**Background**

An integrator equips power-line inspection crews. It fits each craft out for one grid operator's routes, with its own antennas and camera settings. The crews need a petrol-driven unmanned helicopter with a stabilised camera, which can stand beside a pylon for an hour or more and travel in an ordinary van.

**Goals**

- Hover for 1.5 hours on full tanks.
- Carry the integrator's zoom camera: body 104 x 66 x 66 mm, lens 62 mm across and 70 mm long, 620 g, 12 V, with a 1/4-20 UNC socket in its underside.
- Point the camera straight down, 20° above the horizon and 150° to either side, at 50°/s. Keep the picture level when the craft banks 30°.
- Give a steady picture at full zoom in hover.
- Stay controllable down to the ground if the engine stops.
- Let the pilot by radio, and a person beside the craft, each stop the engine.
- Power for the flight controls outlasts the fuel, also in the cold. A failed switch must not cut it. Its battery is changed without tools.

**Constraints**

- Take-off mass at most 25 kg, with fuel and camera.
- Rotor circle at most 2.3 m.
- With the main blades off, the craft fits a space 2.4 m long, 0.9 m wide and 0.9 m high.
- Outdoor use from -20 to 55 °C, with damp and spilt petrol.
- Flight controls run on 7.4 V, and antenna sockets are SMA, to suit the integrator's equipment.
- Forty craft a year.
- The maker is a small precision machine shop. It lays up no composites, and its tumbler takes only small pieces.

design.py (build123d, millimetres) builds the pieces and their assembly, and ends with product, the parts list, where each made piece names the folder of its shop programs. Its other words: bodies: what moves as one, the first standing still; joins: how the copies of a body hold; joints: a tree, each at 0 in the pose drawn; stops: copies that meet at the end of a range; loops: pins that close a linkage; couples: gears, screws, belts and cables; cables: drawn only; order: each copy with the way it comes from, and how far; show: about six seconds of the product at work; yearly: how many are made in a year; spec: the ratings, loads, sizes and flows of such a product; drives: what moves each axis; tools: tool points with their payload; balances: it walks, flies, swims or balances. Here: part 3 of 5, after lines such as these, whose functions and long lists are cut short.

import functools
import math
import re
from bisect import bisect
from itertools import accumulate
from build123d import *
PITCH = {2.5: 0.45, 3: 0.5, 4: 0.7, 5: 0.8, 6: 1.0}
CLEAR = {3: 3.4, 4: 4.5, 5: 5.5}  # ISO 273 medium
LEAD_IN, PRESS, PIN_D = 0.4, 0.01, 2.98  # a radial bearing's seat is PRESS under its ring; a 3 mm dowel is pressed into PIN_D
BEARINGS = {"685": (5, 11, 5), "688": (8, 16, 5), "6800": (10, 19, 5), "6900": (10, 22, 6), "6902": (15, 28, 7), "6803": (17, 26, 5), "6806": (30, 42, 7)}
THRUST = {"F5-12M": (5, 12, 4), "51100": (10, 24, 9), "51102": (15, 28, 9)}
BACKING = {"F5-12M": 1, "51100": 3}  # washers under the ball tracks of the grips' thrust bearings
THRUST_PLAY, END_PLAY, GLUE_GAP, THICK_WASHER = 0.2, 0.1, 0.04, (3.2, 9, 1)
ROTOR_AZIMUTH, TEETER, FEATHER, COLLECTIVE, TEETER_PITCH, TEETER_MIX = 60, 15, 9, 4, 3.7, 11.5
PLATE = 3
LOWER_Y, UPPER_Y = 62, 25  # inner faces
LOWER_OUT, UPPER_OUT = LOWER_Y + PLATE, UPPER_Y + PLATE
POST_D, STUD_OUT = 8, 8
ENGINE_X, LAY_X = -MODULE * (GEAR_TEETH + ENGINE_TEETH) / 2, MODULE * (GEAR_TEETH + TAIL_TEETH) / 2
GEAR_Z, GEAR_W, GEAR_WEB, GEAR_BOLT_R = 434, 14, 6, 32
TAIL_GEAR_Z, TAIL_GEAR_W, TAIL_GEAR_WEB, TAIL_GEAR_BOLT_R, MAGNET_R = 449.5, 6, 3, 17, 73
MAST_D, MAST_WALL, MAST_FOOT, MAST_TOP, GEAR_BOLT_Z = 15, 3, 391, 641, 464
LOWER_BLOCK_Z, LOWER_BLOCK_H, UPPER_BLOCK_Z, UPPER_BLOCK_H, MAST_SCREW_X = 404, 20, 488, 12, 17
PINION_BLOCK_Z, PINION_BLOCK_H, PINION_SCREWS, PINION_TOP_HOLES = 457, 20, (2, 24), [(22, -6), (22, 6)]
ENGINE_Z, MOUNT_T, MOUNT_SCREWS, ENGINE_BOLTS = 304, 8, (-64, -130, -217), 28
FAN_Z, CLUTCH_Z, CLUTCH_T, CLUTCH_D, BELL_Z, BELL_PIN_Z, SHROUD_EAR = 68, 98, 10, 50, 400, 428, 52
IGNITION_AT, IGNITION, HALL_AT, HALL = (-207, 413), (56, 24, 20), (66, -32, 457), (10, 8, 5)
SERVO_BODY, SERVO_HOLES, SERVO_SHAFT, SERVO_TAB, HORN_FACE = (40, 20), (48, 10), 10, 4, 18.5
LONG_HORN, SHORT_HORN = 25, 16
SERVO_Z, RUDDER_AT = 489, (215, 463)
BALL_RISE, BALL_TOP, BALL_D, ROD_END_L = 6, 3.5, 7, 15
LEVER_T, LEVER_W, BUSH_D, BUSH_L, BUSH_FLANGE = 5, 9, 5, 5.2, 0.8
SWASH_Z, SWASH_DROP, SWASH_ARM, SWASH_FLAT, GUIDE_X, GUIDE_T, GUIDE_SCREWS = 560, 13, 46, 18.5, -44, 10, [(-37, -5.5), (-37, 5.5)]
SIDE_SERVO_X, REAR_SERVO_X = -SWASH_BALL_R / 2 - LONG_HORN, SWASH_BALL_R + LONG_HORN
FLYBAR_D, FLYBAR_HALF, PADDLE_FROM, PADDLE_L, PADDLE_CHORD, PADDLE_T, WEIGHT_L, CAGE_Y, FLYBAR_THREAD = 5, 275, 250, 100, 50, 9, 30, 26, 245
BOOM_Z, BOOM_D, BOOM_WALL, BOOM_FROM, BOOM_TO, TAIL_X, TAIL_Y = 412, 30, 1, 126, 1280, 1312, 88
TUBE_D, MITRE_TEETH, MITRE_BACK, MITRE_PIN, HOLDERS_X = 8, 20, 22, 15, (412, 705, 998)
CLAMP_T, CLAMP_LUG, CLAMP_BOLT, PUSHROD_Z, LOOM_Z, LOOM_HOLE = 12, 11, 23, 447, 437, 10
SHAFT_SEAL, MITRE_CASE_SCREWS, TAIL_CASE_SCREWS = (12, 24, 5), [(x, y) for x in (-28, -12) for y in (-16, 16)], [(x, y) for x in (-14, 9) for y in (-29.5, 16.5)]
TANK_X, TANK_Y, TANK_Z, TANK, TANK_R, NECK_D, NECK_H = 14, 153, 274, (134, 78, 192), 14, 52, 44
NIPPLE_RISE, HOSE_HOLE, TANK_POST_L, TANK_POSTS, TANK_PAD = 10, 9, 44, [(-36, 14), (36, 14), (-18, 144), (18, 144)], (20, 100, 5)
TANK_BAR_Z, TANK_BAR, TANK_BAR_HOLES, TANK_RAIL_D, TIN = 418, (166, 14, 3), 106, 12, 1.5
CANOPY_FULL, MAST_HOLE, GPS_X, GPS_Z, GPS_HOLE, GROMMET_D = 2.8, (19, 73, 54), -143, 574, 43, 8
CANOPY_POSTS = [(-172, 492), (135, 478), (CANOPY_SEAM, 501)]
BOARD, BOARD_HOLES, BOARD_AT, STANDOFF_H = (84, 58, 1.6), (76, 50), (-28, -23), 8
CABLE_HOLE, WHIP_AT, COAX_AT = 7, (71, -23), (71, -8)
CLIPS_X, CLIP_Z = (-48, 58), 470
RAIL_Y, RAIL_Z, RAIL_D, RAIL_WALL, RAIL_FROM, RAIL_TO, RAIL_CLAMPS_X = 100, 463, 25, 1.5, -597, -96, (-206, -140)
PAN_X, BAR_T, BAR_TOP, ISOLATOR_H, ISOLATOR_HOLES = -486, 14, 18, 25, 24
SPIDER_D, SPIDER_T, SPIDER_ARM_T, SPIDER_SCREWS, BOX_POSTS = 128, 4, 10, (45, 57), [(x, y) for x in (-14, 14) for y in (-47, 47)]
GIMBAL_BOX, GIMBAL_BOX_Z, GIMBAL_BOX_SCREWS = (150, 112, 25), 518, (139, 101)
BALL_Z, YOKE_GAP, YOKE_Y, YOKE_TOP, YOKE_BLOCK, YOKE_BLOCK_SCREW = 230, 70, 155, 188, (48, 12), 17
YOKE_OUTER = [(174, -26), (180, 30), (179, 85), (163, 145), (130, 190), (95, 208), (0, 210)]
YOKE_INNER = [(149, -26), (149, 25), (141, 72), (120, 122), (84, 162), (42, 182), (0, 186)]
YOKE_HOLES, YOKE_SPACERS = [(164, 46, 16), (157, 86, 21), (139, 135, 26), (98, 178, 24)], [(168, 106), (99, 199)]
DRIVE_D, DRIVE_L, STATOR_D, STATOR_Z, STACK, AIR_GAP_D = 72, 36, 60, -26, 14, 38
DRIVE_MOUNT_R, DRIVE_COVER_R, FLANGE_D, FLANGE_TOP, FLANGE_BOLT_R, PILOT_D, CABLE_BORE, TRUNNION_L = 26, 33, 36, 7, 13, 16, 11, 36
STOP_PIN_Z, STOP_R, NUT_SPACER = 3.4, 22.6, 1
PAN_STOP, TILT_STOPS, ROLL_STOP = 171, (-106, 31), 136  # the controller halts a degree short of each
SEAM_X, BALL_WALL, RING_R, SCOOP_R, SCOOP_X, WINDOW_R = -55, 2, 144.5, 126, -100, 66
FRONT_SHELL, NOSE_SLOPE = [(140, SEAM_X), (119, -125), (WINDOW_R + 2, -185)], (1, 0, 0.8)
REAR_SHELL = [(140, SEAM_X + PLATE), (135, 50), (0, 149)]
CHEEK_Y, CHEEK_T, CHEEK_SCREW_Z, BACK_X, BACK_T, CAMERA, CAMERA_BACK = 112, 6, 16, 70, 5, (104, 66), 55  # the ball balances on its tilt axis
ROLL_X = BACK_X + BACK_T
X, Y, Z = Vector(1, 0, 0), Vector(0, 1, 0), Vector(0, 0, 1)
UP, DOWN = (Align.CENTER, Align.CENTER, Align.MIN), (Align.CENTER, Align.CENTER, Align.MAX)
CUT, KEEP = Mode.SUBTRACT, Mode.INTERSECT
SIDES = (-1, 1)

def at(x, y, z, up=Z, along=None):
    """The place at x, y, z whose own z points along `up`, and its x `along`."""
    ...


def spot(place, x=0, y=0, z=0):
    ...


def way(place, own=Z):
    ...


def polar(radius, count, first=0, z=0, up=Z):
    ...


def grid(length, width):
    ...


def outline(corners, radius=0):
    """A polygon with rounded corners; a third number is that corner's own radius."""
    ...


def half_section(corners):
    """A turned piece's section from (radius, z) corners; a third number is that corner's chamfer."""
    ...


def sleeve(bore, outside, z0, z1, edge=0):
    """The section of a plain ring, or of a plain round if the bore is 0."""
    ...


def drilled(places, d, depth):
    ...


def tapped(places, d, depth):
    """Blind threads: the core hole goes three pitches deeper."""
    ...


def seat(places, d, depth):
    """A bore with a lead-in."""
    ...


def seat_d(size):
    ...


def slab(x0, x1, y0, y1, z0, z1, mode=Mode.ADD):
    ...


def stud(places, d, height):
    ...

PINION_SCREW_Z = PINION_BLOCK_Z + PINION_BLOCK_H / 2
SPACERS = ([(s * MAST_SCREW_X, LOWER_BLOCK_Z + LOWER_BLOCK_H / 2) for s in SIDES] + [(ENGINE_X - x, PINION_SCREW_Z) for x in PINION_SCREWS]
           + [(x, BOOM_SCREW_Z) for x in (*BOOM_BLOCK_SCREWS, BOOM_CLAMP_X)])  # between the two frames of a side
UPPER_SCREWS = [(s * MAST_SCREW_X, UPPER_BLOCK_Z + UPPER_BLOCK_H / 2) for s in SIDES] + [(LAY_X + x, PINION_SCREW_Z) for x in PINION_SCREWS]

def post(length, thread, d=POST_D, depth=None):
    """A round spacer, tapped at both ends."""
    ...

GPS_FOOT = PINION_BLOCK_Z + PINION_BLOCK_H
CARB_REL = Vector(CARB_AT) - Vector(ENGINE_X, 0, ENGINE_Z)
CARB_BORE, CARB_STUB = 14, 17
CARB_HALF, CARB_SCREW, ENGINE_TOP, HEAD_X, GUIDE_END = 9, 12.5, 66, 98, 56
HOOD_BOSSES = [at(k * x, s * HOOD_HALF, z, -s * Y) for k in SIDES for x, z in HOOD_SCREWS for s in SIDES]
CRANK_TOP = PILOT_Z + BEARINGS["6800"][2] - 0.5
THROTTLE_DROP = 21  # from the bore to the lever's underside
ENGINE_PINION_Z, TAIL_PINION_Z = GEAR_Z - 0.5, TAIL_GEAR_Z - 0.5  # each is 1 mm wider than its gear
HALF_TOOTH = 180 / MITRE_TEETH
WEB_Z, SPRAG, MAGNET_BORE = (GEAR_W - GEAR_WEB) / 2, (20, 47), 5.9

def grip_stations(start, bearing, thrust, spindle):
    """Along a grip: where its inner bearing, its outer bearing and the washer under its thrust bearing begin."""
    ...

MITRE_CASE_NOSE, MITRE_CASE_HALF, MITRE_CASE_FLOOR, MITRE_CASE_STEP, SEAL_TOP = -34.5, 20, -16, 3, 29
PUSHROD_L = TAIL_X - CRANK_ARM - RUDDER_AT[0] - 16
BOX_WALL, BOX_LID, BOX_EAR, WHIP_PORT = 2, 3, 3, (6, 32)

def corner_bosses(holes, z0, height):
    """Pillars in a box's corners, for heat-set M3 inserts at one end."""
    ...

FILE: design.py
# ---------------------------------------------------------------- camera mount
@functools.cache
def make_cross_bar():
    end, low = RAIL_Y + ISOLATOR_HOLES + 7, -16
    with BuildPart() as bar:
        with BuildSketch():
            half = [(end, low, 3), (end, BAR_TOP, 2), (68, BAR_TOP, 4), (54, 6, 6)]
            add(outline(half + [(-x, y, r) for x, y, r in half[::-1]]))
            with Locations((-RAIL_Y, 0), (RAIL_Y, 0)):
                Circle((RAIL_D + 0.1) / 2, mode=CUT)
            with Locations((-end, 0), (end, 0)):
                Rectangle(2 * (end - RAIL_Y), 3.2, mode=CUT)
        extrude(amount=BAR_T / 2, both=True)
        with BuildSketch(Plane.XY.offset(-BAR_T / 2)):  # hollowed from behind
            with Locations((0, -5)):
                RectangleRounded(136, 16, 5.5)
        extrude(amount=BAR_T - 2.5, mode=CUT)
        drilled([at(s * (RAIL_Y + ISOLATOR_HOLES), BAR_TOP, 0, Y) for s in SIDES], CLEAR[4], BAR_TOP)
        drilled([at(s * (RAIL_Y + ISOLATOR_HOLES), 0, 0, Y) for s in SIDES], 4, -low)  # M4
        tapped([at(s * (RAIL_Y - ISOLATOR_HOLES), BAR_TOP, 0, Y) for s in SIDES], 4, 11.5)
    return bar.part


@functools.cache
def make_isolator():
    with BuildPart() as mount:
        with BuildSketch():
            Circle(20)
            SlotCenterToCenter(2 * ISOLATOR_HOLES, 14)
            with Locations((-ISOLATOR_HOLES, 0), (ISOLATOR_HOLES, 0)):
                Circle(CLEAR[4] / 2, mode=CUT)
        extrude(amount=2)
        revolve(half_section([(0, 2), (18, 2), (18, ISOLATOR_H - 3, 2), (7, ISOLATOR_H - 3), (7, ISOLATOR_H), (0, ISOLATOR_H)]))
        drilled([at(0, 0, ISOLATOR_H)], 4, 12)
    return mount.part


PAN_FACE_Z = BALL_Z + YOKE_TOP + YOKE_BLOCK[1] + TRUNNION_L + FLANGE_TOP  # the pan drive stands here, on the spider plate
SPIDER_R, SPIDER_RISE = RAIL_Y * math.sqrt(2), RAIL_Z + BAR_TOP + ISOLATOR_H - PAN_FACE_Z


def drive_opening(first, last):
    """The hole for a drive's flange, its four screws, and the notch whose ends stop the flange's pin at these two angles."""
    with BuildSketch() as opening:
        Polygon((0, 0), *[tuple(spot(Rot(0, 0, first + (last - first) * k / 6), 2 * STOP_R))[:2] for k in range(7)], align=None)
        with Locations(*[Rot(0, 0, angle) * Pos(STOP_R, 0) for angle in (first, last)]):
            Rectangle(2 * STOP_R, 3)
        Circle(STOP_R, mode=KEEP)
        Circle(FLANGE_D / 2 + 1)
        with PolarLocations(DRIVE_MOUNT_R, 4, 45):
            Circle(CLEAR[3] / 2)
    return opening.sketch


@functools.cache
def make_spider_plate():
    with BuildPart() as plate:
        with BuildSketch():
            Circle(SPIDER_D / 2)
            add(drive_opening(-PAN_STOP, PAN_STOP), mode=CUT)
            with Locations(*BOX_POSTS, *[p for r in SPIDER_SCREWS for p in polar(r, 4, 45)]):
                Circle(CLEAR[3] / 2, mode=CUT)
        extrude(amount=SPIDER_T)
    return plate.part


@functools.cache
def make_spider_arm():
    tip, rise = SPIDER_R + 7, SPIDER_RISE
    with BuildPart() as arm:
        extrude(outline([(39, 0, 0), (92, 0, 10), (118, rise, 8), (tip, rise, 1), (tip, rise + 9, 3), (112, rise + 9, 12), (86, 11, 8), (39, 11, 2)]), SPIDER_ARM_T / 2, both=True)
        drilled([at(r, 0, 0, -Y) for r in SPIDER_SCREWS], 3, 11)  # M3
        drilled([at(SPIDER_R, rise, 0, -Y)], CLEAR[4], 9)
    return arm.part


@functools.cache
def make_box_post():
    return post(GIMBAL_BOX_Z - PAN_FACE_Z, 3, 7)


GIMBAL_FLOOR, GIMBAL_CABLE_HOLE = 2, (64, 20)


@functools.cache
def make_gimbal_box_floor():
    with BuildPart() as floor:
        with BuildSketch():
            RectangleRounded(*GIMBAL_BOX[:2], 3)
            Circle(29, mode=CUT)
            with Locations(*BOX_POSTS, *grid(*GIMBAL_BOX_SCREWS)):
                Circle(CLEAR[3] / 2, mode=CUT)
            with Locations(GIMBAL_CABLE_HOLE):
                Circle(CABLE_HOLE / 2, mode=CUT)
        extrude(amount=GIMBAL_FLOOR)
    return floor.part


@functools.cache
def make_gimbal_box():
    length, width, height = GIMBAL_BOX
    with BuildPart() as cover:
        with BuildSketch():
            RectangleRounded(length, width, 3)
        extrude(amount=height)
        fillet(cover.edges().group_by(Axis.Z)[-1], 1.2)
        with BuildSketch():
            RectangleRounded(length - 2 * BOX_WALL, width - 2 * BOX_WALL, 1)
        extrude(amount=height - BOX_WALL, mode=CUT)
        corner_bosses(GIMBAL_BOX_SCREWS, 0, height - 1)
        drilled([at(x, y, 0, -Z) for x, y in grid(*GIMBAL_BOX_SCREWS)], 4, 8)
    return cover.part


@functools.cache
def make_yoke_plate():
    with BuildPart() as plate:
        with BuildSketch():
            with BuildLine():
                for edge in (YOKE_OUTER, YOKE_INNER):
                    Spline(*edge, *[(-y, z) for y, z in edge[-2::-1]])
                for s in SIDES:
                    Line(*[(s * y, z) for y, z in (YOKE_OUTER[0], YOKE_INNER[0])])
            make_face()
            for y, z, d in YOKE_HOLES:
                with Locations((-y, z), (y, z)):
                    Circle(d / 2, mode=CUT)
            with Locations(*YOKE_SCREWS):
                Circle(CLEAR[3] / 2, mode=CUT)
        extrude(amount=PLATE)
    return plate.part

YOKE_SCREWS = [(s * y, z) for s in SIDES for y, z in (*YOKE_SPACERS, (YOKE_BLOCK_SCREW, YOKE_TOP + YOKE_BLOCK[1] / 2), *[(YOKE_Y + YOKE_BLOCK[1] / 2, k * YOKE_BLOCK_SCREW) for k in SIDES])]
YOKE_SINK = 3.5


@functools.cache
def make_yoke_spacer():
    return post(YOKE_GAP, 3, 7)


@functools.cache
def make_yoke_block():
    """A trunnion is screwed to its face at z = 0."""
    width, thick = YOKE_BLOCK
    with BuildPart() as block:
        with BuildSketch():
            RectangleRounded(YOKE_GAP, width, 1)
            with Locations((0, -width / 2 - 12), (0, width / 2 + 12)):
                RectangleRounded(40, 34, 5.5, mode=CUT)
            with Locations((-26, 0), (26, 0)):
                RectangleRounded(11, 20, 5.2, mode=CUT)
        extrude(amount=thick)
        seat([at(0, 0, 0, -Z)], PILOT_D, thick)
        drilled(polar(FLANGE_BOLT_R, 4, 45, thick), CLEAR[3], thick)
        drilled(polar(FLANGE_BOLT_R, 4, 45, thick), 6, YOKE_SINK)
        tapped([at(s * YOKE_GAP / 2, k * YOKE_BLOCK_SCREW, thick / 2, s * X) for s in SIDES for k in SIDES], 3, 8)
    return block.part


PILOT_R, SEAT_R = PILOT_D / 2 - 0.02, seat_d("6803") / 2


@functools.cache
def make_trunnion():
    top = TRUNNION_L
    with BuildPart() as spool:
        revolve(half_section([(CABLE_BORE / 2, -2), (PILOT_R, -2, LEAD_IN), (PILOT_R, 0), (17, 0, LEAD_IN), (17, top, LEAD_IN), (PILOT_R, top), (PILOT_R, top + 2, LEAD_IN), (CABLE_BORE / 2, top + 2)]))
        drilled(polar(FLANGE_BOLT_R, 4, 45, top), CLEAR[3], top)
    return spool.part


@functools.cache
def make_idle_trunnion():
    top, shoulder = TRUNNION_L, -FLANGE_TOP + 1
    with BuildPart() as spool:
        revolve(half_section([(CABLE_BORE / 2, shoulder - 8), (8.5, shoulder - 8, LEAD_IN), (8.5, shoulder), (9.9, shoulder), (9.9, top - 18), (17, top - 18, LEAD_IN), (17, top, LEAD_IN),
                              (PILOT_R, top), (PILOT_R, top + 2, LEAD_IN), (CABLE_BORE / 2, top + 2)]))
        tapped(polar(FLANGE_BOLT_R, 4, 45, top), 3, 9)
    return spool.part


@functools.cache
def make_idle_housing():
    with BuildPart() as housing:
        revolve(half_section([(SEAT_R, 0, LEAD_IN), (30, 0, LEAD_IN), (30, -7, LEAD_IN), (11.5, -7), (11.5, -5), (SEAT_R, -5)]))
        drilled(polar(DRIVE_MOUNT_R, 4, 45), 3, 7)  # M3
    return housing.part


# ---------------------------------------------------------------- direct drive
COVER_T, COVER_BOSS, REAR_BEARING_Z = 2.5, 6, -DRIVE_L - 6


@functools.cache
def make_drive_housing():
    r, step = DRIVE_D / 2, STATOR_Z + STACK
    with BuildPart() as cup:
        revolve(half_section([(SEAT_R, 0, LEAD_IN), (r, 0, 1), (r, -DRIVE_L, LEAD_IN), (STATOR_D / 2, -DRIVE_L, LEAD_IN), (STATOR_D / 2, step), (28.5, step), (28.5, -7), (11.5, -7), (11.5, -5), (SEAT_R, -5)]))
        drilled(polar(DRIVE_MOUNT_R, 4, 45), 3, 7)  # M3
        tapped(polar(DRIVE_COVER_R, 4, 0, -DRIVE_L, -Z), 3, 7)
    return cup.part


DRIVE_CABLE_HOLE = Rot(0, 0, 45) * Pos(23, 0, 0)


@functools.cache
def make_drive_cover():
    """Its flange seats on z = 0; the pilot points to +z."""
    pilot = STATOR_D / 2 - 0.02
    with BuildPart() as cover:
        revolve(half_section([(11.5, 0), (28, 0), (28, 2), (pilot, 2, LEAD_IN), (pilot, 0), (DRIVE_D / 2, 0), (DRIVE_D / 2, -COVER_T, LEAD_IN), (16, -COVER_T), (16, -COVER_BOSS, LEAD_IN),
                              (SEAT_R, -COVER_BOSS, LEAD_IN), (SEAT_R, -1), (11.5, -1)]))
        drilled(polar(DRIVE_COVER_R, 4), CLEAR[3], 3)
        drilled([DRIVE_CABLE_HOLE], CABLE_HOLE, 3)
    return cover.part


SHAFT_END = REAR_BEARING_Z - NUT_SPACER - 6


@functools.cache
def make_drive_shaft():
    bore = CABLE_BORE / 2
    with BuildPart() as shaft:
        revolve(half_section([(bore, SHAFT_END), (8.5, SHAFT_END, 0.6), (8.5, 0), (9.9, 0), (9.9, 1), (FLANGE_D / 2, 1, LEAD_IN), (FLANGE_D / 2, FLANGE_TOP, LEAD_IN),
                              (PILOT_D / 2, FLANGE_TOP, LEAD_IN), (PILOT_D / 2, FLANGE_TOP - 2.5), (bore, FLANGE_TOP - 2.5)]))  # M17 x 1 at its end
        drilled(polar(FLANGE_BOLT_R, 4, 45, FLANGE_TOP), 3, FLANGE_TOP - 1)  # M3
        drilled([at(FLANGE_D / 2, 0, STOP_PIN_Z, X)], PIN_D, 8.5)
    return shaft.part


@functools.cache
def make_nut_spacer():
    """Keeps the lock nut's wide face off the bearing's outer ring."""
    return ring(17.1, 19.8, NUT_SPACER)


ENCODER_Z = -DRIVE_L + 3


@functools.cache
def make_rotor_carrier():
    top, foot = -5, REAR_BEARING_Z + 5
    with BuildPart() as carrier:
        revolve(half_section([(8.525, top), (9.9, top), (9.9, STATOR_Z + STACK), (14.98, STATOR_Z + STACK, LEAD_IN), (14.98, STATOR_Z), (16.5, STATOR_Z), (16.5, ENCODER_Z + 2),
                              (10.98, ENCODER_Z + 2), (10.98, ENCODER_Z), (9.9, ENCODER_Z), (9.9, foot), (8.525, foot)]))
    return carrier.part


@functools.cache
def make_motor_stator():
    bore = AIR_GAP_D / 2 + 0.4
    with BuildPart() as stator:
        revolve(half_section([(bore, 0), (21, 0), (21, -4), (28, -4, 1.5), (28, 0), (STATOR_D / 2 - 0.02, 0), (STATOR_D / 2 - 0.02, STACK), (28, STACK), (28, STACK + 4, 1.5), (21, STACK + 4), (21, STACK), (bore, STACK)]))
    return stator.part


def ring(bore, outside, height):
    with BuildPart() as body:
        revolve(sleeve(bore, outside, 0, height))
    return body.part


@functools.cache
def make_lock_nut():
    with BuildPart() as nut:
        revolve(half_section([(8.5, 0), (12, 0), (14, 1.2), (14, 5), (8.5, 5)]))  # DIN 981
        with Locations(*polar(14, 4)):
            Box(4, 4, 12, mode=CUT)
    return nut.part


# ---------------------------------------------------------------- camera ball: z back along the line of sight, x along the tilt axis
def shell_body(curve, wall):
    """The solid of revolution under a shell's curve, or the room inside it: arcs that run into each other, from the nose or the pole to the seam."""
    points, heading, edges = [Vector(r, 0, z) for r, z in curve[::-1]], X if curve[-1][0] == 0 else Vector(NOSE_SLOPE).normalized(), []
    for a, b in zip(points, points[1:]):
        arc = Edge.make_tangent_arc(a, heading, b)
        heading, centre = arc % 1, arc.arc_center
        edges.append(Edge.make_three_point_arc(*[arc @ t + (centre - arc @ t).normalized() * wall for t in (0, 0.5, 1)]))
    a, b = edges[0] @ 0, edges[-1] @ 1
    past = b.Z + math.copysign(wall, b.Z - a.Z)  # the room runs on past the seam
    corners = [b, *[Vector(b.X, 0, past)] * bool(wall), Vector(0, 0, past), Vector(0, 0, a.Z), *[a] * (a.X > 1e-6)]
    return Solid.revolve(Face(Wire([*edges, *(Edge.make_line(p, q) for p, q in zip(corners, corners[1:]))])), 360, Axis.Z).rotate(Axis.Z, 30)


SCOOPS, BEZEL_T, PILLAR = polar(SCOOP_R, 6), 5, [(-5.5, -5.5, 5), (20, -5.5, 0), (20, 5.5, 0), (-5.5, 5.5, 5)]


@functools.cache
def make_front_shell():
    outer, nose = shell_body(FRONT_SHELL, 0), FRONT_SHELL[-1][1]
    ramp = lambda p, back: p * at(1, 0, SCOOP_X, Vector(-0.26, 0, -1)) * Pos(0, 0, -back)
    with BuildPart() as room:
        add(shell_body(FRONT_SHELL, BALL_WALL))
        with Locations(*[ramp(p, 5) for p in SCOOPS]):
            Cylinder(10.5, 75, align=UP, mode=CUT)
        for p in SCOOPS:  # pillars for the screws
            extrude(p * Pos(0, 0, SEAM_X + 4) * outline(PILLAR), SCOOP_X - SEAM_X - 5, mode=CUT)
        drilled([at(0, 0, nose + BEZEL_T + 2)], 160, BEZEL_T + 3)  # the window's rim
    with BuildPart() as scoops:
        with Locations(*[ramp(p, 4) for p in SCOOPS]):
            Cylinder(8.5, 80, align=UP)
        slab(-160, 160, -160, 160, SCOOP_X, SEAM_X, CUT)
    with BuildPart() as shell:
        add(outer)
        add(room.part, mode=CUT)
        add(scoops.part, mode=CUT)
        drilled([Pos(0, 0, SEAM_X) * p for p in SCOOPS], 5, SEAM_X - SCOOP_X + 1)
        drilled([at(0, 0, nose, -Z)], 2 * WINDOW_R - 3.8, BEZEL_T)
        drilled([at(0, 0, nose, -Z)], 2 * WINDOW_R - 12, 12)
    return shell.part


@functools.cache
def make_rear_shell():
    rim = REAR_SHELL[0][1]
    with BuildPart() as room:
        add(shell_body(REAR_SHELL, BALL_WALL))
        for p in SCOOPS:
            extrude(p * Pos(0, 0, rim - 4) * outline(PILLAR), 18, mode=CUT)
    with BuildPart() as shell:
        add(shell_body(REAR_SHELL, 0))
        add(room.part, mode=CUT)
        drilled([p * at(0, 0, rim, -Z) for p in SCOOPS], 5, 10)  # for inserts
        drilled([at(160, 0, 0, X)], 36, 320)
    return shell.part


@functools.cache
def make_window_bezel():
    r = WINDOW_R
    with BuildPart() as bezel:
        revolve(half_section([(r - 2, 0, LEAD_IN), (r - 2, BEZEL_T), (r, BEZEL_T), (r, BEZEL_T + 2, 0.8), (r - 7, BEZEL_T + 2, 0.8), (r - 7, 3), (r - 4.9, 3), (r - 4.9, 0)]))
    return bezel.part


CHEEK_SCREWS = grid(2 * CHEEK_Y + CHEEK_T, 2 * CHEEK_SCREW_Z)


@functools.cache
def make_seam_ring():
    with BuildPart() as plate:
        with BuildSketch():
            Circle(RING_R)
            with BuildSketch(mode=CUT):
                Circle(133)
                with Locations(*[p * Pos(6, 0) for p in SCOOPS]):
                    SlotCenterToCenter(12, 16, mode=CUT)
                with Locations((-CHEEK_Y - 16, 0), (CHEEK_Y + 16, 0)):
                    RectangleRounded(40, 46, 6, mode=CUT)
            with Locations(*SCOOPS):
                Circle(CLEAR[4] / 2, mode=CUT)
            with Locations(*CHEEK_SCREWS):
                Circle(CLEAR[3] / 2, mode=CUT)
        extrude(amount=PLATE)
    return plate.part


@functools.cache
def make_cheek():
    x0, x1 = SEAM_X + PLATE, BACK_X
    with BuildPart() as cheek:
        with BuildSketch():
            add(outline([(x0, -24, 1), (x1, -24, 1), (x1, 24, 1), (x0, 24, 1)]))
            Circle(30)
            add(drive_opening(-TILT_STOPS[1], -TILT_STOPS[0]), mode=CUT)
            with Locations((x0 + 15, 0), (x1 - 16, 0)):
                Circle(9, mode=CUT)
        extrude(amount=CHEEK_T)
        tapped([at(x, s * CHEEK_SCREW_Z, CHEEK_T / 2, k * X) for x, k in ((x0, -1), (x1, 1)) for s in SIDES], 3, 8)
    return cheek.part


@functools.cache
def make_back_plate():
    end = CHEEK_Y + CHEEK_T + 2
    with BuildPart() as plate:
        with BuildSketch():
            add(outline([(-end, -22), (0, -32, 30), (end, -22), (end, 22), (0, 32, 30), (-end, 22)], 4))
            add(drive_opening(180 - ROLL_STOP, 180 + ROLL_STOP), mode=CUT)
            with Locations(*CHEEK_SCREWS):
                Circle(CLEAR[3] / 2, mode=CUT)
            with Locations((-74, 0), (74, 0)):
                SlotOverall(50, 20, mode=CUT)
        extrude(amount=BACK_T)
    return plate.part


CRADLE_T, CRADLE_L, CRADLE_W, CAMERA_SCREW, CAMERA_PIN = 7, 84, 40, 62, 76


@functools.cache
def make_camera_cradle():
    """Its upright lies on the roll flange at z = 0; the shelf runs to +z under the camera, which nods on it at about 85 Hz."""
    shelf = -CAMERA[1] / 2
    with BuildPart() as cradle:
        side = [(18, 0), (shelf - CRADLE_T, 0, 3), (shelf - CRADLE_T, CRADLE_L), (shelf, CRADLE_L), (shelf, CRADLE_T, 5.2), (18, CRADLE_T)]
        extrude(Plane.YZ * outline(side, 1), CRADLE_W / 2, both=True)
        drilled([at(0, 0, CRADLE_T)], CABLE_BORE, CRADLE_T)
        drilled(polar(FLANGE_BOLT_R, 4, 45, CRADLE_T), CLEAR[3], CRADLE_T)
        drilled([at(0, shelf, CAMERA_SCREW, Y)], 6.6, CRADLE_T)  # 1/4-20 UNC camera screw
        drilled([at(0, shelf, CAMERA_PIN, Y)], PIN_D, CRADLE_T)
    return cradle.part


CAMERA_GAP, LENS_L = ROLL_X - FLANGE_TOP - CAMERA_BACK, 70


@functools.cache
def make_camera():
    length, side = CAMERA
    with BuildPart() as camera:
        with BuildSketch(Plane.XY.offset(CAMERA_GAP)):
            RectangleRounded(side, side, 6)
        extrude(amount=length)
        stud([at(0, 0, CAMERA_GAP + length)], side - 4, LENS_L)
        drilled([at(0, 0, CAMERA_GAP + length + LENS_L)], side - 12, 5)
        drilled([at(0, -side / 2, CAMERA_SCREW, -Y)], 6.35, 8)
        drilled([at(0, -side / 2, CAMERA_PIN, -Y)], 3.1, 4)
    return camera.part


# ---------------------------------------------------------------- board and standard parts
@functools.cache
def make_power_board():
    with BuildPart() as board:
        with BuildSketch():
            Rectangle(*BOARD[:2])
            with Locations(*grid(*BOARD_HOLES)):
                Circle(3.2 / 2, mode=CUT)
        extrude(amount=BOARD[2])
    return board.part


def case(length, width, height):
    """A bought unit in a plain case."""
    with BuildPart() as body:
        with BuildSketch():
            RectangleRounded(length, width, min(2, length / 4, width / 4))
        extrude(amount=height)
    return body.part


def turned(*corners):
    with BuildPart() as body:
        revolve(half_section(corners))
    return body.part


@functools.cache
def strap(width, height):
    """A band about x, round what stands on z = 0."""
    with BuildPart() as band:
        with BuildSketch(Plane.YZ):
            with Locations((0, height / 2)):
                RectangleRounded(width + 2.4, height + 2.4, 1.2)
                Rectangle(width, height, mode=CUT)
        extrude(amount=10, both=True)
    return band.part


@functools.cache
def make_cable_clip():
    with BuildPart() as clip:
        slab(-7, 7, -7, 7, 0, 1.5)
        slab(-3, 3, -4, 4, 0, 16)
        slab(-3, 3, -2.8, 2.8, 1.5, 14.8, CUT)
    return clip.part


@functools.cache
def make_box_whip():
    with BuildPart() as whip:
        stud([at(0, 0, -BOX_WALL - 2)], 6.35, 6)
        stud([at(0, 0, 0)], 9, 15)
        stud([at(6, 0, 10, -X)], 10, 24)
        stud([at(0, 0, 10, -X)], 5, 156)
    return whip.part


@functools.cache
def make_toggle_switch():
    with BuildPart() as switch:
        slab(-6.5, 6.5, -4, 4, -13, -PLATE)
        slab(-5, 5, -0.4, 0.4, -18, -13)
        stud([at(0, 0, -PLATE)], 6, 8)
        stud([at(0, 0, 5)], 3, 9.5)
    return switch.part


@functools.cache
def make_switch_nut():
    with BuildPart() as nut:
        with BuildSketch():
            RegularPolygon(4, 6, major_radius=False)
            Circle(3, mode=CUT)
        extrude(amount=1.6)
    return nut.part


def bearing_ring(size, outer):
    bore, outside, width = {**BEARINGS, **THRUST}[size]
    if size in THRUST:  # the housing washer with its balls, and the shaft washer
        return ring(bore + 0.3, outside, 0.7 * width) if outer else turned((bore / 2, 0.7 * width), (outside / 2 - 0.2, 0.7 * width), (outside / 2 - 0.2, width), (bore / 2, width))
    split = round(bore + 0.32 * (outside - bore), 1)
    return ring(split + 0.1, outside, width) if outer else ring(bore, split, width)


HEADS = {"ISO4762": {3: (5.5, 3, 2.5), 4: (7, 4, 3), 5: (8.5, 5, 4), 6: (10, 6, 5)}, "ISO7380": {3: (5.7, 1.65, 2), 4: (7.6, 2.2, 2.5), 6: (10.5, 3.3, 4)}}
NUTS, WASHERS = {3: (5.5, 4), 4: (7, 5), 5: (8, 6), 6: (10, 7)}, {3: (3.2, 7, 0.5), 4: (4.3, 9, 0.8), 6: (6.4, 12, 1.6)}


@functools.cache
def standard(name):
    """A fastener, from its designation."""
    norm, size = name.split()
    d, length = (*(float(n) for n in re.findall(r"[\d.]+", size)), 0)[:2]
    with BuildPart() as part:
        if norm in HEADS:
            head, high, key = HEADS[norm][d]
            crown = [(head / 2, high, 0.1 * d)] if norm == "ISO4762" else [(head / 2, 0.15 * high), (0.43 * head, 0.55 * high), (0.26 * head, high)]
            revolve(half_section([(0, -length), (d / 2, -length, 0.12 * d), (d / 2, 0), (head / 2, 0), *crown, (0, high)]))
            with BuildSketch(Plane.XY.offset(high)):
                RegularPolygon(key / 2, 6, major_radius=False)
            extrude(amount=-0.55 * high, mode=CUT)
        elif norm == "ISO10511":
            with BuildSketch():
                RegularPolygon(NUTS[d][0] / 2, 6, major_radius=False)
                Circle(d / 2, mode=CUT)
            extrude(amount=0.8 * d)
            revolve(sleeve(d, 0.94 * NUTS[d][0], 0.8 * d, NUTS[d][1]))
        elif norm == "ISO4035":
            with BuildSketch():
                RegularPolygon(0.8 * d, 6, major_radius=False)
                Circle(d / 2, mode=CUT)
            extrude(amount=d / 2)
        elif norm == "CLINCH":
            revolve(half_section([(1.5, -0.9), (2.1, -0.9), (2.1, 0), (3.15, 0), (3.15, 1.5), (1.5, 1.5)]))
        else:
            revolve({"ISO7089": lambda: sleeve(*WASHERS[d][:2], 0, WASHERS[d][2]), "INSERT": lambda: sleeve(d, d + 1, -length, 0), "STANDOFF": lambda: sleeve(d, 4.2, 0, length),
                     "MAGNET": lambda: sleeve(0, d, 0, length), "ISO2338": lambda: sleeve(0, d, 0, length, 0.3), "ISO8752": lambda: sleeve(0.6 * d, d, -length / 2, length / 2, 0.3)}
                    .get(norm, lambda: sleeve(0, d, -length, 0, 0.12 * d))())
    return part.part


# ---------------------------------------------------------------- list of pieces
AL, AL_HARD, AL_SHEET, STAINLESS, ALLOY, SHAFTING = "aluminium 6061-T6", "aluminium 7075-T6", "aluminium 5052-H32", "stainless steel 303", "alloy steel 42CrMo4", "hardened shaft steel"
BRIGHT, BLACK, BLUE, NAVY, WHITE, NYLON = "aluminium", "#141417 anodised aluminium", "#1c5a8c anodised aluminium", "#16203f anodised aluminium", "white paint", "black plastic"
MADE = {
    (AL, BRIGHT): "Lower frame, Frame tie, Frame spacer, Leg post, Tank post, Tank bar, Lower mast block, Upper mast block, Pinion block, Rail, Strut, Clutch bell, Fan, Gear hub, Front canopy post, Middle canopy post, "
                  "Rear canopy post, GPS plate, GPS post, Swash inner ring, Swash outer ring, Swash retainer, Boom block, Boom clamp, Tail case, Fairing former, Box clamp, Crank bracket, Slider ring, "
                  "Rotor carrier, Cheek, Back plate, Camera cradle",
    (AL, BLACK): "Upper frame, Engine mount, Rail clamp, Tank rail, Swash guide, Boom, Spider plate, Spider arm, Box post, Gimbal box floor, Yoke plate, Trunnion, Idle trunnion, Idle housing, "
                 "Drive housing, Drive cover, Window bezel, Seam ring",
    (AL, BLUE): "Yoke block, Yoke spacer",
    (AL, NAVY): "Cross bar",
    (AL, WHITE): "Pipe hanger",
    (AL_HARD, BRIGHT): "Leg, Tail tube, Rotor hub, Blade grip, Pitch arm, Mixer, Seesaw, Flybar arm, Washout base, Washout arm, Drag link, Tail grip, Pitch yoke, Bellcrank, Drive shaft, Root bush",
    (AL_HARD, WHITE): "Root doubler",
    (AL_SHEET, BRIGHT): "Tray, Tank tray, Heat shield, Cylinder hood, Mitre cover, Tail case cover",
    (STAINLESS, "stainless steel"): "Flybar weight, Tail bush, Tail shaft, Nut spacer",
    ("stainless steel 304", "stainless steel"): "Left header, Right header, Pushrod, Flybar",
    (ALLOY, "blackened steel"): "Engine pinion, Tail pinion, Gear sleeve, Clutch, Tail hub, Spindle washer, Backing washer",
    (SHAFTING, "steel"): "Mast, Spindle",
    ("brass C360", "brass"): "Nose weight",
    ("phosphor bronze", "bronze"): "Pivot bush, Slider sleeve, Grip spacer, Tail spacer",
    ("acetal (POM)", "white plastic"): "Main gear, Tail gear",
    ("phenolic laminate", "#7a5230 plastic"): "Clutch liner",
    ("phenolic laminate", "black plastic"): "Fin",
    ("ASA", WHITE): "Canopy, Rear canopy, Boom fairing",
    ("ash", WHITE): "Main blade",
    ("PA12", NYLON): "Fan shroud, Air duct, Strut end, Gimbal box",
    ("PA12", WHITE): "Tail box, Tail box lid",
    ("PA12", "#4a5060 paint"): "Paddle",
    ("PA12", "#e4e6ea paint"): "Front shell, Rear shell",
    ("FR4", "green plastic"): "Power board",
}
pieces = {name: {"folder": name.lower().replace(" ", "_"), "material": material, "finish": finish} for (material, finish), names in MADE.items() for name in names.split(", ")}


def thread(d, start, end, male=False, pitch=None):
    return {"male": male, "d": d, "pitch": pitch or PITCH[d], "from": list(start), "to": list(end)}


def buy(piece, name, grams, material, finish, *threads):
    pieces[piece] = {"bought": name, "grams": grams, "material": material, "finish": finish, **({"threads": list(threads)} if threads else {})}


ENGINE = "twin-cylinder two-stroke petrol engine 52 cc 3.4 kW 9000 rpm with pull starter"
CARB, SWIVEL, UNIBALL = f"diaphragm carburettor {CARB_BORE} mm", "ball link M3 with swivel ball", "polymer spherical bearing EGLM-15 15x26x12, bore E10"
SERVOS = {kind: f"digital servo 40x20 7.4 V {torque} N m with potentiometer" for kind, torque in (("Swash", 3), ("Tail", 2), ("Light", 1.2))}
buy("Engine", ENGINE, 1850, "aluminium", "#55585c paint", *[thread(5, (x, y, 0), (x, y, 10)) for x, y in grid(2 * ENGINE_BOLTS, 2 * ENGINE_BOLTS)],
    *[thread(3, (0, s * SHROUD_EAR, ENGINE_TOP), (0, s * SHROUD_EAR, ENGINE_TOP - 3)) for s in SIDES],
    *[thread(3, boss.position, spot(boss, z=6)) for boss in HOOD_BOSSES],
    *[thread(4, CARB_REL + (s * CARB_SCREW, CARB_HALF, 0), CARB_REL + (s * CARB_SCREW, CARB_HALF + 10, 0)) for s in SIDES])
buy("Crankshaft", ENGINE, 55, "steel", "steel", thread(6, (0, 0, CRANK_TOP), (0, 0, CRANK_TOP - 16)))
buy("Starter knob", "starter knob on its cord", 7, "PA6", "black plastic")
buy("Plug cap", "spark plug cap", 12, "silicone", "#c0281e rubber")
buy("Carburettor", CARB, 85, "aluminium", "aluminium")
buy("Throttle lever", CARB, 6, "steel", "zinc steel", thread(3, (0, -SHORT_HORN, -THROTTLE_DROP), (0, -SHORT_HORN, 3 - THROTTLE_DROP)))
buy("Air filter", f"foam air filter with clip, {CARB_STUB} mm", 8, "foam", "#d8402e plastic")
buy("Ignition module", "twin CDI ignition module 7.4 V 0.6 A", 110, "aluminium", "aluminium")
buy("Tuned pipe", "tuned pipe for 26 cc two-stroke, 46 x 496", 165, "aluminium", "polished aluminium")
buy("Exhaust clamp", "stepped band clamp 21 to 18 mm with its bolt", 14, "stainless steel", "stainless steel")
buy("Pipe coupler", "stepped band clamp 22 to 18 mm with its bolt", 14, "stainless steel", "stainless steel")
buy("Pipe ring", "silicone pipe ring 45x50, 260 C", 5, "silicone", "white rubber")
for side, grams in (("Left", 14), ("Right", 25)):
    buy(f"{side} header wrap", "basalt exhaust tape 25 x 1.5, 750 C, wound in two layers and wired", grams, "fabric", "#6b6253 fabric")
buy("Fuel tank", "rectangular HDPE petrol bottle 1.8 L with 4 mm bulkhead barb", 170, "HDPE", "#c8741e plastic", thread(NECK_D, (0, 0, TANK[2] + NECK_H + 18), (0, 0, TANK[2] + NECK_H), True, 3))
buy("Clunk", "petrol clunk with felt filter and 4 mm barb", 12, "brass", "brass")
buy("Header tank", "petrol air-trap tank 50 ml with felt filter, shut-off cock and 4 mm barbs", 30, "HDPE", "white plastic")
buy("Tank cap", "screw cap 52 mm with one-way vent and NBR liner", 18, "PP", "black plastic", thread(NECK_D, (0, 0, 0), (0, 0, 18), pitch=3))
buy("Tank pad", "self-adhesive silicone foam strip 20x100x5", 2.5, "foam", "black rubber")
buy("Battery pad", "self-adhesive foam pad 40x40x5", 1, "foam", "black rubber")
buy("Foot", "rubber ferrule for 16 mm tube", 6, "rubber EPDM", "grey rubber")
buy("Sprag bearing", "one-way sprag bearing CSK20PP 20x47x14 with two keyways", 110, "steel", "steel")
buy("Sleeve key", "parallel key 6x4x14, square ends", 2.6, "steel", "steel")
buy("Hub key", "parallel key DIN 6885 B 3x3x14", 1, "steel", "steel")
buy("Mast collar", "clamp collar 15x34x10 with bearing boss and M4 screw", 22, "aluminium", "aluminium")
buy("Mitre gear", "mitre gear module 1, 20 teeth, bore 8, hardened", 17, "steel", "blackened steel")
buy("Bearing holder", "rubber bearing holder 16x28x8", 4, "rubber NBR", "black rubber")
buy("Damper", "head damper 10x18x8", 2, "rubber NBR", "black rubber")
buy("Grommet", "canopy grommet 8 mm", 1, "rubber EPDM", "white rubber")
buy("Thick washer", "thick washer DIN 7349 3.2x9x1", 0.4, "steel", "zinc steel")
buy("Thrust shim", "shim ring DIN 988 6x12x1", 0.7, "spring steel", "steel")
buy("Shaft seal", "radial shaft seal DIN 3760 12x24x5 NBR", 3, "rubber NBR", "black rubber")
buy("Blade bolt", "socket head blade bolt M6x40 12.9 with 30 mm plain shank", 11, "steel", "blackened steel", thread(6, (0, 0, -30), (0, 0, -40), True))  # no thread where it bends
buy("Tail blade", "carbon-epoxy tail blade 110 mm, 5 mm root, M3, 8000 rpm", 9, "carbon fibre", "#d5d8e6 paint")
for shaft, grams in ((10, 0.3), (20, 1), (30, 2.5)):
    buy(f"Snap ring {shaft}", f"snap ring SW {shaft}", grams, "spring steel", "blackened steel")
    pieces[f"Snap ring {shaft}"]["flexible"] = True
buy("Rail plug", "ribbed plug for 25 mm tube", 2, "LDPE", "black plastic")
for wall in (TIN, GIMBAL_FLOOR, COVER_T):
    buy(f"Cable grommet {wall}", f"cable grommet for a 7 mm hole in {wall} mm sheet", 0.3, "rubber EPDM", "black rubber")
buy("Hose grommet", f"grommet for a {HOSE_HOLE} mm hole in {PLATE} mm sheet", 0.4, "rubber NBR", "black rubber")
buy("Loom grommet", f"long grommet for a {LOOM_HOLE} mm hole, {CLAMP_T} mm grip", 0.6, "rubber EPDM", "black rubber")
buy("Cable clip", "self-adhesive cable clip 14x14", 0.8, "PA6", "black plastic")
buy("Shim", "shim ring 5x7x0.5", 0.07, "stainless steel", "stainless steel")
for kind, arm in (("Swash", LONG_HORN), ("Tail", SHORT_HORN), ("Light", SHORT_HORN)):
    buy(f"{kind} servo", SERVOS[kind], 66, "aluminium", "black paint")
    buy(f"{kind} servo horn", SERVOS[kind], 5, "aluminium", "aluminium", thread(3, (arm, 0, HORN_FACE), (arm, 0, HORN_FACE - 4.5)))
buy("Rod end", SWIVEL, 0.7, "PA6", "black plastic", thread(3, (ROD_END_L, 0, 0), (ROD_END_L - 8, 0, 0)))
buy("Link ball", SWIVEL, 1.2, "stainless steel", "stainless steel")
buy("Ball stud", "ball stud M3 with 5 mm ball", 1.5, "stainless steel", "stainless steel", thread(3, (0, 0, 0), (0, 0, -4.5), True))
buy("Guide ball", "bronze ball 7 mm with 3 mm bore", 1.1, "bronze", "bronze")
buy("Swash ball", UNIBALL, 3, "acetal (POM)", "#d9cfa8 plastic")
buy("Swash socket", UNIBALL, 3, "PA6", "black plastic")
buy("Isolator", "cup-style rubber vibration isolator 36 x 25, M4, 15 N", 32, "aluminium", "#c9cbc0 paint", thread(4, (0, 0, ISOLATOR_H), (0, 0, ISOLATOR_H - 12)))
MOTOR = "frameless torque motor 60x14, 14.8 V 0.65 N m"
buy("Motor stator", MOTOR, 135, "electrical steel", "copper")
buy("Motor rotor", MOTOR, 42, "steel", "steel")
buy("Encoder ring", "magnetic encoder ring 22x33", 5, "steel", "blackened steel")
buy("Encoder head", "absolute magnetic encoder read head 5 V", 2, "FR4", "green plastic")
buy("Lock nut", "lock nut KM3 M17x1, thread lock", 13, "steel", "steel", thread(17, (0, 0, 0), (0, 0, 5), pitch=1))
buy("Camera", "30x zoom camera 12 V 6 W with gyro board", 620, "aluminium", "black paint", thread(6.35, (0, -CAMERA[1] / 2, CAMERA_SCREW), (0, 8 - CAMERA[1] / 2, CAMERA_SCREW), pitch=1.27))
buy("Camera screw", "camera screw 1/4-20 UNC x 14, thread lock", 5, "stainless steel", "stainless steel", thread(6.35, (0, 0, 0), (0, 0, -14), True, 1.27))
buy("Window", "tinted glass window 122 x 3", 87, "glass", "#101014 plastic")
buy("Gimbal controller", "three-axis brushless gimbal controller 14.8 V 3 x 3 A", 45, "aluminium", "aluminium")
buy("Autopilot", "autopilot with inertial unit and barometer 7.4 V 3 W", 95, "aluminium", "black paint")
buy("Receiver", "manual-link receiver 7.4 V", 22, "ABS", "black plastic")
buy("Stop receiver", "coded radio stop 7.4 V with latching relay 5 A, built-in antenna and hand-held transmitter, 50 m", 25, "ABS", "black plastic")
buy("Data radio", "data and video radio 14.8 V 8 W", 150, "aluminium", "aluminium")
buy("Servo battery", "hard-case Li-ion battery 7.4 V 9 Ah 40 A with protection board and thermistor", 350, "ABS", "#2f4f9f plastic")
buy("Payload battery", "Li-ion battery 14.8 V 9 Ah with protection board and thermistor", 600, "ABS", "#2f4f9f plastic")
buy("Fuse holder", "in-line holder with mini blade fuse 7.5 A", 6, "PA6", "black plastic")
for piece in ("Battery strap", "Header tank strap"):
    buy(piece, "hook-and-loop strap 20 mm", 5, "fabric", "black fabric")
buy("GPS antenna", "GPS antenna with compass 5 V", 35, "ABS", "black plastic", thread(3, (0, 0, 0), (0, 0, -8), True))
buy("Hall sensor", "Hall sensor 5 V for rotor speed", 3, "ABS", "black plastic")
buy("Belly whip", "whip antenna with SMA bulkhead", 28, "PVC", "black plastic", thread(6.35, (0, 0, 0), (0, 0, 7), True, 0.706))
buy("Box whip", "elbow whip antenna with SMA bulkhead", 16, "PVC", "black plastic", thread(6.35, (0, 0, 0), (0, 0, -4), True, 0.706))
buy("SMA nut", "SMA nut 1/4-36", 0.5, "brass", "brass", thread(6.35, (0, 0, 0), (0, 0, 2), pitch=0.706))
buy("Toggle switch", "sealed toggle switch 10 A with M6 bush", 4, "PA6", "black plastic", thread(6, (0, 0, -PLATE), (0, 0, 5), True, 0.75))
buy("Switch nut", "bush nut M6x0.75", 0.3, "brass", "chrome", thread(6, (0, 0, 0), (0, 0, 1.6), pitch=0.75))
pieces["Drive shaft"]["threads"] = [thread(17, (0, 0, SHAFT_END), (0, 0, REAR_BEARING_Z + 0.5), True, 1)]
pieces["Flybar"]["threads"] = [thread(5, (0, 0, s * FLYBAR_HALF), (0, 0, s * FLYBAR_THREAD), True) for s in SIDES]
pieces["Pushrod"]["threads"] = [thread(3, (0, 0, z), (0, 0, z + s * 12), True) for z, s in ((0, -1), (-PUSHROD_L, 1))]

# ---------------------------------------------------------------- building it: places, bodies, joins and steps
places, placed, bodies, joins, joints, loops, drives, groups, order = {}, {}, {"airframe": []}, [], [], [], [], [], []
FRAME = "airframe"


def fit(piece, *where, body=FRAME):
    """Places copies of a piece on a body, and gives their names."""
    names = []
    for place in where:
        places.setdefault(piece, []).append(place)
        names.append(f"{piece}-{len(places[piece])}")
        placed[names[-1]] = place
    bodies.setdefault(body, []).extend(names)
    return names


def hardware(piece, designation, where, body=FRAME):
    pieces.setdefault(piece, {"bought": designation})
    return fit(piece, *where, body=body)


def put(names, come=None, travel=40):
    """Steps that bring copies in: from `come`, or each along its own z."""
    ways = {}
    for name in names:
        ways.setdefault(tuple(round(v, 5) + 0 for v in (come or way(placed[name])).normalized()), []).append(name)
    return [{"put": together, "from": list(heading), "travel": travel} for heading, together in ways.items()]


def start(names):
    return [{"put": names}]


def aside(name, *steps):
    """A group that is built on the bench first."""
    groups.append({"group": name, "steps": [step for some in steps for step in some]})
    return [f"@{name}"]


def then(*steps):
    order.extend(step for some in steps for step in some)


def join(how, these, those):
    joins.extend([a, b, how] for a in these for b in those)


def screws(d, length, where, body=FRAME, kind="cap"):
    norm, piece = {"cap": ("ISO4762", "Screw {}, thread lock"), "button": ("ISO7380", "Button screw {}, thread lock"), "cover": ("ISO7380", "Cover screw {}"), "set": ("ISO4026", "Set screw {}, thread lock")}[kind]
    return put(hardware(piece.format(f"M{d}x{length}"), f"{norm} M{d}x{length}", where, body), travel=length + 10)


def nuts(d, where, body=FRAME):
    return put(hardware(f"Lock nut M{d}", f"ISO10511 M{d}", where, body), travel=20)


def end_screw(d, length, place, body, washer=None, kind="cap"):
    """A screw and washer that keep a stack on the end of a shaft, or a ring in its seat; a special washer is (piece, thickness)."""
    under = fit(washer[0], place, body=body) if washer else hardware(f"Washer M{d}", f"ISO7089 M{d}", [place], body)
    return put(under) + screws(d, length, [place * Pos(0, 0, washer[1] if washer else WASHERS[d][2])], body, kind)


def keepers(where, body):
    """Washers that reach over the edge of a bearing."""
    return [step for place in where for step in end_screw(3, 6, place, body, ("Thick washer", THICK_WASHER[2]), "button")]


def retaining_ring(size, place, shaft, body):
    clip = fit(f"Snap ring {size}", place, body=body)
    join("snap", clip, shaft)
    return put(clip, -way(place), 15)


def inserts(d, length, where, holder, body=FRAME):
    names = hardware(f"Insert M{d}", f"INSERT M{d}x{length}", where, body)
    join("press", names, holder)  # knurled and melted in
    return put(names, travel=15)


def grommet(wall, place, sheet, body=FRAME, piece=None):
    eye = fit(piece or f"Cable grommet {wall}", place, body=body)
    join("snap", eye, sheet)
    return put(eye, travel=15)


def clinch_nuts(where, sheet):
    names = hardware("Clinch nut", "CLINCH M3", where)
    join("press", names, sheet)
    return put(names, travel=15)


def stuck(piece, where, holder, travel=15):
    """Pieces on adhesive tape."""
    names = fit(piece, *where)
    join("glue", names, holder)
    return put(names, travel=travel)


def spring_pin(d, length, place, through, body, come=None):
    piece = f"Spring pin {d}x{length}"
    buy(piece, f"ISO8752 {d}x{length}", round(d * d * length / 250, 1), "spring steel", "blackened steel")
    pin = fit(piece, place, body=body)
    join("press", pin, through)
    return put(pin, come)


def bearing(size, place, housing, outer_body, shaft, inner_body, on_shaft="press"):
    """Both rings of a bearing; each is joined to the copy given for it."""
    # Outer rings, the pinions and the swashplate's inner ring are PRESS tight. Other journals are transition fits, drawn at the bore's size
    names = []
    for part, seat_on, body, how in (("outer", housing, outer_body, "press"), ("inner", shaft, inner_body, on_shaft)):
        piece = f"Bearing {size} {part} ring" if size in BEARINGS else f"Thrust bearing {size} {part} washer"
        if size in THRUST or size == "6806":
            bore, outside, width = {**BEARINGS, **THRUST}[size]
            buy(piece, f"{'thrust' if size in THRUST else 'ball'} bearing {size} {bore}x{outside}x{width}", round((outside**2 - bore**2) * width / 450, 1), "steel", "steel")
        names += hardware(piece, f"BEARING {size}", [place], body)
        join(how, names[-1:], seat_on)
    return names


def joint(name, kind, on, moves, place, axis=Z, **more):
    joints.append({"name": name, "type": kind, "on": on, "moves": moves, "at": list(place.position), "axis": list(way(place, axis)), **more})


def servo(name, kind, place, horn_turn, sweep, rated, peak, speed, heads="on the tabs"):
    """Gives its steps, and the seat of the ball on its horn. Every screw is driven from outside the frames."""
    output = place * Rot(0, 0, horn_turn)
    unit = fit(f"{kind} servo", place) + fit(f"{kind} servo horn", output, body=f"{name} horn")
    joint(name, "hinge", FRAME, f"{name} horn", place * Pos(0, 0, 11), range=[-sweep, sweep])
    drives.append({"joint": name, "by": unit, "rated": rated, "peak": peak, "speed": speed})
    tabs, back = ([place * at(x - SERVO_SHAFT, y, z, up) for x, y in grid(*SERVO_HOLES)] for z, up in ((SERVO_TAB, Z), (-PLATE, -Z)))
    fixing = screws(3, 10, tabs) if heads == "tapped" else screws(3, 12, tabs) + nuts(3, back) if heads == "on the tabs" else screws(3, 12, back) + nuts(3, tabs)
    return put(unit[:1], travel=50) + fixing + put(unit[1:], travel=15), output * Pos(LONG_HORN if kind == "Swash" else SHORT_HORN, 0, HORN_FACE)


def rod_end(seat_place, toward, link, body):
    """A ball link on a seat, its shank toward a point: the step that screws it on its rod, and the step of its screw."""
    centre = spot(seat_place, z=BALL_RISE)
    run, axis = (toward - centre).normalized(), way(seat_place)
    unit = fit("Rod end", at(*centre, axis - run * axis.dot(run), run), body=link) + fit("Link ball", seat_place, body=body)
    return put(unit, -run, 15), screws(3, 14, [seat_place * Pos(0, 0, BALL_RISE + BALL_TOP)], body)


def link_rod(a, b, body):
    length = 2 * round((b - a).length / 2)
    return hardware(f"Link rod M3x{length}", f"ROD M3x{length}", [at(*((a + b) / 2 + (b - a).normalized() * length / 2), b - a)], body)


def ball_link(name, a, body_a, b, body_b, piece=None):
    """A rod with a ball link at each end: gives the steps for its group, and the steps of its two screws."""
    p, q = spot(a, z=BALL_RISE), spot(b, z=BALL_RISE)
    run = (q - p).normalized()
    rod = fit(piece, at(*((p + q) / 2 + run * PUSHROD_L / 2), run), body=name) if piece else link_rod(p + run * 9, q - run * 9, name)
    (end_a, screw_a), (end_b, screw_b) = rod_end(a, q, name, body_a), rod_end(b, p, name, body_b)
    joint(name, "ball", body_a, name, at(*p, way(a)))
    loops.append({"between": [name, body_b], "type": "ball", "at": list(q), "axis": list(way(b))})
    return (start(rod), end_a, end_b), screw_a, screw_b


def pivot(name, seat_place, on, moves, length=12, **more):
    """A lever turns on a flanged bush, which a screw clamps to its seat."""
    joint(name, "hinge", on, moves, seat_place * Pos(0, 0, BUSH_L / 2), **more)
    return bush(seat_place, on, length)


def bush(seat_place, body, length):
    return put(fit("Pivot bush", seat_place, body=body)) + screws(3, length, [seat_place * Pos(0, 0, BUSH_L + BUSH_FLANGE)], body)


def drag_link(name, seat_place, on, ball_seat, ball_body):
    """A link hinged at one end and on a ball at the other: the steps that hang it on its pivot, and that of the ball's screw."""
    p, q = spot(seat_place, z=BUSH_L / 2), spot(ball_seat, z=BALL_RISE)
    run = (q - p).normalized()
    eye, rod = fit("Drag link", at(*p, way(seat_place), run), body=name), link_rod(p + run * 7.5, q - run * 8.5, name)
    end, screw = rod_end(ball_seat, p, name, ball_body)
    loops.append({"between": [name, ball_body], "type": "ball", "at": list(q), "axis": list(way(ball_seat))})
    return put(aside(name, start(eye), put(rod), end), way(seat_place)) + pivot(name, seat_place, on, name), screw


def on_side(side, y, points):
    """Places on the outer face of a frame."""
    return [at(x, side * y, z, side * Y) for x, z in points]

def spacers(side, points):
    """Studs in the blocks, and the spacers that clamp an upper frame on them: the core stands without the lower frames."""
    return screws(4, 20, on_side(side, UPPER_OUT + STUD_OUT, points), kind="set") + put(fit("Frame spacer", *on_side(side, UPPER_OUT, points)))


def frame_place(side, inner):
    return at(0, -inner if side < 0 else inner + PLATE, 0, -Y, X)


SIDE_NAME = {-1: "left", 1: "right"}

# Upper frames with their servos
SWASH_SERVO = dict(sweep=24, rated=1.5, peak=3, speed=460)
servo_seats, upper = {}, {}
for s in SIDES:
    plate = fit("Upper frame", frame_place(s, UPPER_Y))
    canopy_posts = [name for piece, place in zip(("Rear canopy post", "Middle canopy post"), on_side(s, UPPER_OUT, CANOPY_POSTS[1:])) for name in fit(piece, place)]
    outer_steps, servo_seats[SIDE_NAME[s]] = servo(f"{SIDE_NAME[s]} servo", "Swash", at(SIDE_SERVO_X, s * UPPER_OUT, SERVO_Z, s * Y, X), 0, **SWASH_SERVO)
    if s > 0:
        inner_steps, servo_seats["rear"] = servo("rear servo", "Swash", at(REAR_SERVO_X, UPPER_Y, SERVO_Z, -Y, -X), 0, **SWASH_SERVO, heads="on the frame")
    else:
        inner_steps, rudder_seat = servo("tail servo", "Tail", at(RUDDER_AT[0], -UPPER_Y, RUDDER_AT[1], Y, X), 90, 30, 1, 2, 1000, "on the frame")
        hall = fit("Hall sensor", at(*HALL_AT))
        join("glue", hall, plate)
        inner_steps += put(hall, -Y)
    upper[s] = aside(f"{SIDE_NAME[s]} upper frame", start(plate), outer_steps, inner_steps, put(canopy_posts), screws(3, 10, on_side(-s, -UPPER_Y, CANOPY_POSTS[1:])),
                     stuck("Cable clip", [at(x, s * UPPER_OUT, CLIP_Z, s * Y, X) for x in CLIPS_X], plate))

# Mast and main gear
MAST_TURN = Rot(0, 0, ROTOR_AZIMUTH)
lower_block, upper_block = fit("Lower mast block", at(0, 0, LOWER_BLOCK_Z)), fit("Upper mast block", at(0, 0, UPPER_BLOCK_Z))
mast = fit("Mast", at(0, 0, MAST_FOOT) * MAST_TURN, body="rotor")
GEAR, BLOCK_TOP = at(0, 0, GEAR_Z), UPPER_BLOCK_Z + UPPER_BLOCK_H
gear, gear_hub, sprag = (fit(piece, GEAR, body="rotor") for piece in ("Main gear", "Gear hub", "Sprag bearing"))
TAIL_GEAR = at(0, 0, TAIL_GEAR_Z)
gear_sleeve, tail_gear = fit("Gear sleeve", GEAR * MAST_TURN, body="rotor"), fit("Tail gear", TAIL_GEAR, body="rotor")
sprag_keys = fit("Sleeve key", GEAR * MAST_TURN, body="rotor") + fit("Hub key", GEAR, body="rotor")
magnets = hardware("Magnet", "MAGNET 6x3", [TAIL_GEAR * p for p in polar(MAGNET_R, 2, 90, TAIL_GEAR_W - 3)], "rotor")
collars = fit("Mast collar", at(0, 0, BLOCK_TOP), at(0, 0, LOWER_BLOCK_Z, -Z), body="rotor")
join("glue", sprag, gear_hub + gear_sleeve + sprag_keys)
join("press", magnets, tail_gear)
join("clamp", collars, mast)
joint("rotor", "hinge", FRAME, "rotor", at(0, 0, BLOCK_TOP - 3.5, -Z))
gear_bolt = at(0, 0, GEAR_BOLT_Z) * MAST_TURN
gear_unit = aside("main gear", start(gear_hub), put(sprag), put(sprag_keys), put(gear), screws(4, 12, [GEAR * p for p in polar(GEAR_BOLT_R, 6, 30, WEB_Z + GEAR_WEB)], "rotor", "button"),
                  put(gear_sleeve), retaining_ring(SPRAG[0], GEAR, gear_sleeve, "rotor"),
                  put(tail_gear), screws(3, 6, [TAIL_GEAR * MAST_TURN * p for p in polar(TAIL_GEAR_BOLT_R, 4, 45, TAIL_GEAR_W)], "rotor", "button"), put(magnets))
lower_unit = aside("lower mast block", start(lower_block), put(bearing("6902", at(0, 0, LOWER_BLOCK_Z + LOWER_BLOCK_H - 7), lower_block, FRAME, mast, "rotor")))
upper_unit = aside("upper mast block", start(upper_block), put(bearing("6902", at(0, 0, BLOCK_TOP - 7), upper_block, FRAME, mast, "rotor")),
                   put(fit("Swash guide", at(GUIDE_X, 0, BLOCK_TOP, X, Y)), Z), screws(3, 20, [at(x, y, UPPER_BLOCK_Z, -Z) for x, y in GUIDE_SCREWS]))
# The mast stands on the anvil, and a tube of set length pushes each block on by its bearing's inner ring. The collars are clamped once the blocks are on the frame.
mast_unit = aside("mast", start(mast), put(gear_unit, -Z, 90), screws(4, 30, [gear_bolt * at(-11.5, 0, 0, -X)], "rotor"), nuts(4, [gear_bolt * at(11.5, 0, 0, X)], "rotor"),
                  put(lower_unit, -Z), put(upper_unit, Z, 170))
then(start(upper[1]), put(mast_unit, -Y, 160), spacers(1, SPACERS[:2]), screws(4, 12, on_side(1, UPPER_OUT, UPPER_SCREWS[:2])), put(collars[:1], Z, 160),
     put(bearing("51102", at(0, 0, LOWER_BLOCK_Z + 9, -Z), [], FRAME, [], "rotor")), put(collars[1:]))


# Pinions
def pinion_unit(name, piece, place, level):
    """A pinion in its block: its copy and its steps. It is pressed into the lower bearing while a tube, through the empty upper seat, backs that inner ring.
    The upper bearing follows under a ram that bears on both of its rings, with the block and the pinion's foot on a stepped anvil: no force passes through balls."""
    block, shaft = fit("Pinion block", place * Pos(0, 0, PINION_BLOCK_Z)), fit(piece, place * Pos(0, 0, level), body=name)
    lower, upper = (bearing("6900", place * end, block, FRAME, shaft, name) for end in (at(0, 0, PINION_BLOCK_Z + 6, -Z), at(0, 0, GPS_FOOT - 6)))
    joint(name, "hinge", FRAME, name, place * Pos(0, 0, PINION_SCREW_Z))
    return shaft, start(block) + put(lower) + put(shaft, -Z, 60) + put(upper) + end_screw(6, 12, place * Pos(0, 0, GPS_FOOT + END_PLAY), name)


def mitre(place, shaft, body, come=None):
    """A mitre gear, and the step of its pin."""
    wheel = fit("Mitre gear", place, body=body)
    return wheel, spring_pin(2.5, 16, place * at(0, 0, MITRE_PIN, X), wheel + shaft, body, come)


START_SHAFT = at(ENGINE_X, 0, 0, Z, -X)
engine_pinion, steps = pinion_unit("engine pinion", "Engine pinion", START_SHAFT, ENGINE_PINION_Z)
bell, liner = (fit(piece, START_SHAFT * Pos(0, 0, BELL_Z), body="engine pinion") for piece in ("Clutch bell", "Clutch liner"))
join("glue", liner, bell)
gps_foot = START_SHAFT * Pos(0, 0, GPS_FOOT)
gps_mast = aside("GPS mast", start(fit("GPS plate", gps_foot)), put(fit("GPS post", at(GPS_X, 0, GPS_FOOT + PLATE))), screws(3, 10, [at(GPS_X, 0, GPS_FOOT, -Z)]), put(fit("GPS antenna", at(GPS_X, 0, GPS_Z))))
then(put(aside("engine pinion", steps, put(bell, -Z), put(liner, -Z), spring_pin(4, 20, START_SHAFT * at(0, 0, BELL_PIN_Z, X), bell + engine_pinion, "engine pinion"),
               put(gps_mast, Z), screws(3, 8, [gps_foot * Pos(x, y, PLATE) for x, y in PINION_TOP_HOLES])), -X, 100), spacers(1, SPACERS[2:4]))
tail_pinion, steps = pinion_unit("tail pinion", "Tail pinion", at(LAY_X, 0, 0), TAIL_PINION_Z)
shaft_seal = fit("Shaft seal", at(LAY_X, 0, BOOM_Z + SEAL_TOP - SHAFT_SEAL[2]))
lay_mitre, pin = mitre(at(LAY_X, 0, BOOM_Z) * Rot(0, 0, HALF_TOOTH), tail_pinion, "tail pinion")
then([{"put": aside("tail pinion", steps, put(shaft_seal, -Z), put(lay_mitre, -Z), pin), "path": [[3.5, 0, 0], [0, -110, 0]]}], screws(4, 12, on_side(1, UPPER_OUT, UPPER_SCREWS[2:])))


# Blade grips, alike on both rotors
def grip_stack(body, hub_body, axle, place, piece, blank, backing, bolt, washer, play=0):
    """The steps of a grip on two ball bearings and a thrust bearing, whose ball track has a thick washer on each side."""
    _, begin, size, thrust, _, spindle, _ = blank
    holder, (inner, outer, shoulder) = fit(piece, place, body=body), (place * Pos(0, 0, z) for z in grip_stations(begin, size, thrust, spindle))
    joint(body.replace("grip", "pitch"), "hinge", hub_body, body, outer)
    unit = aside(body, start(holder), put(bearing(size, inner, holder, body, axle, hub_body), -way(place)), put(bearing(size, outer, holder, body, axle, hub_body), travel=80))
    return (put(unit, way(place), 70) + put(fit(backing, shoulder, body=body), travel=80) + put(bearing(thrust, shoulder * Pos(0, 0, BACKING[thrust]), [], body, [], hub_body), travel=80)
            + end_screw(*bolt, place * Pos(0, 0, spindle + play), hub_body, washer))
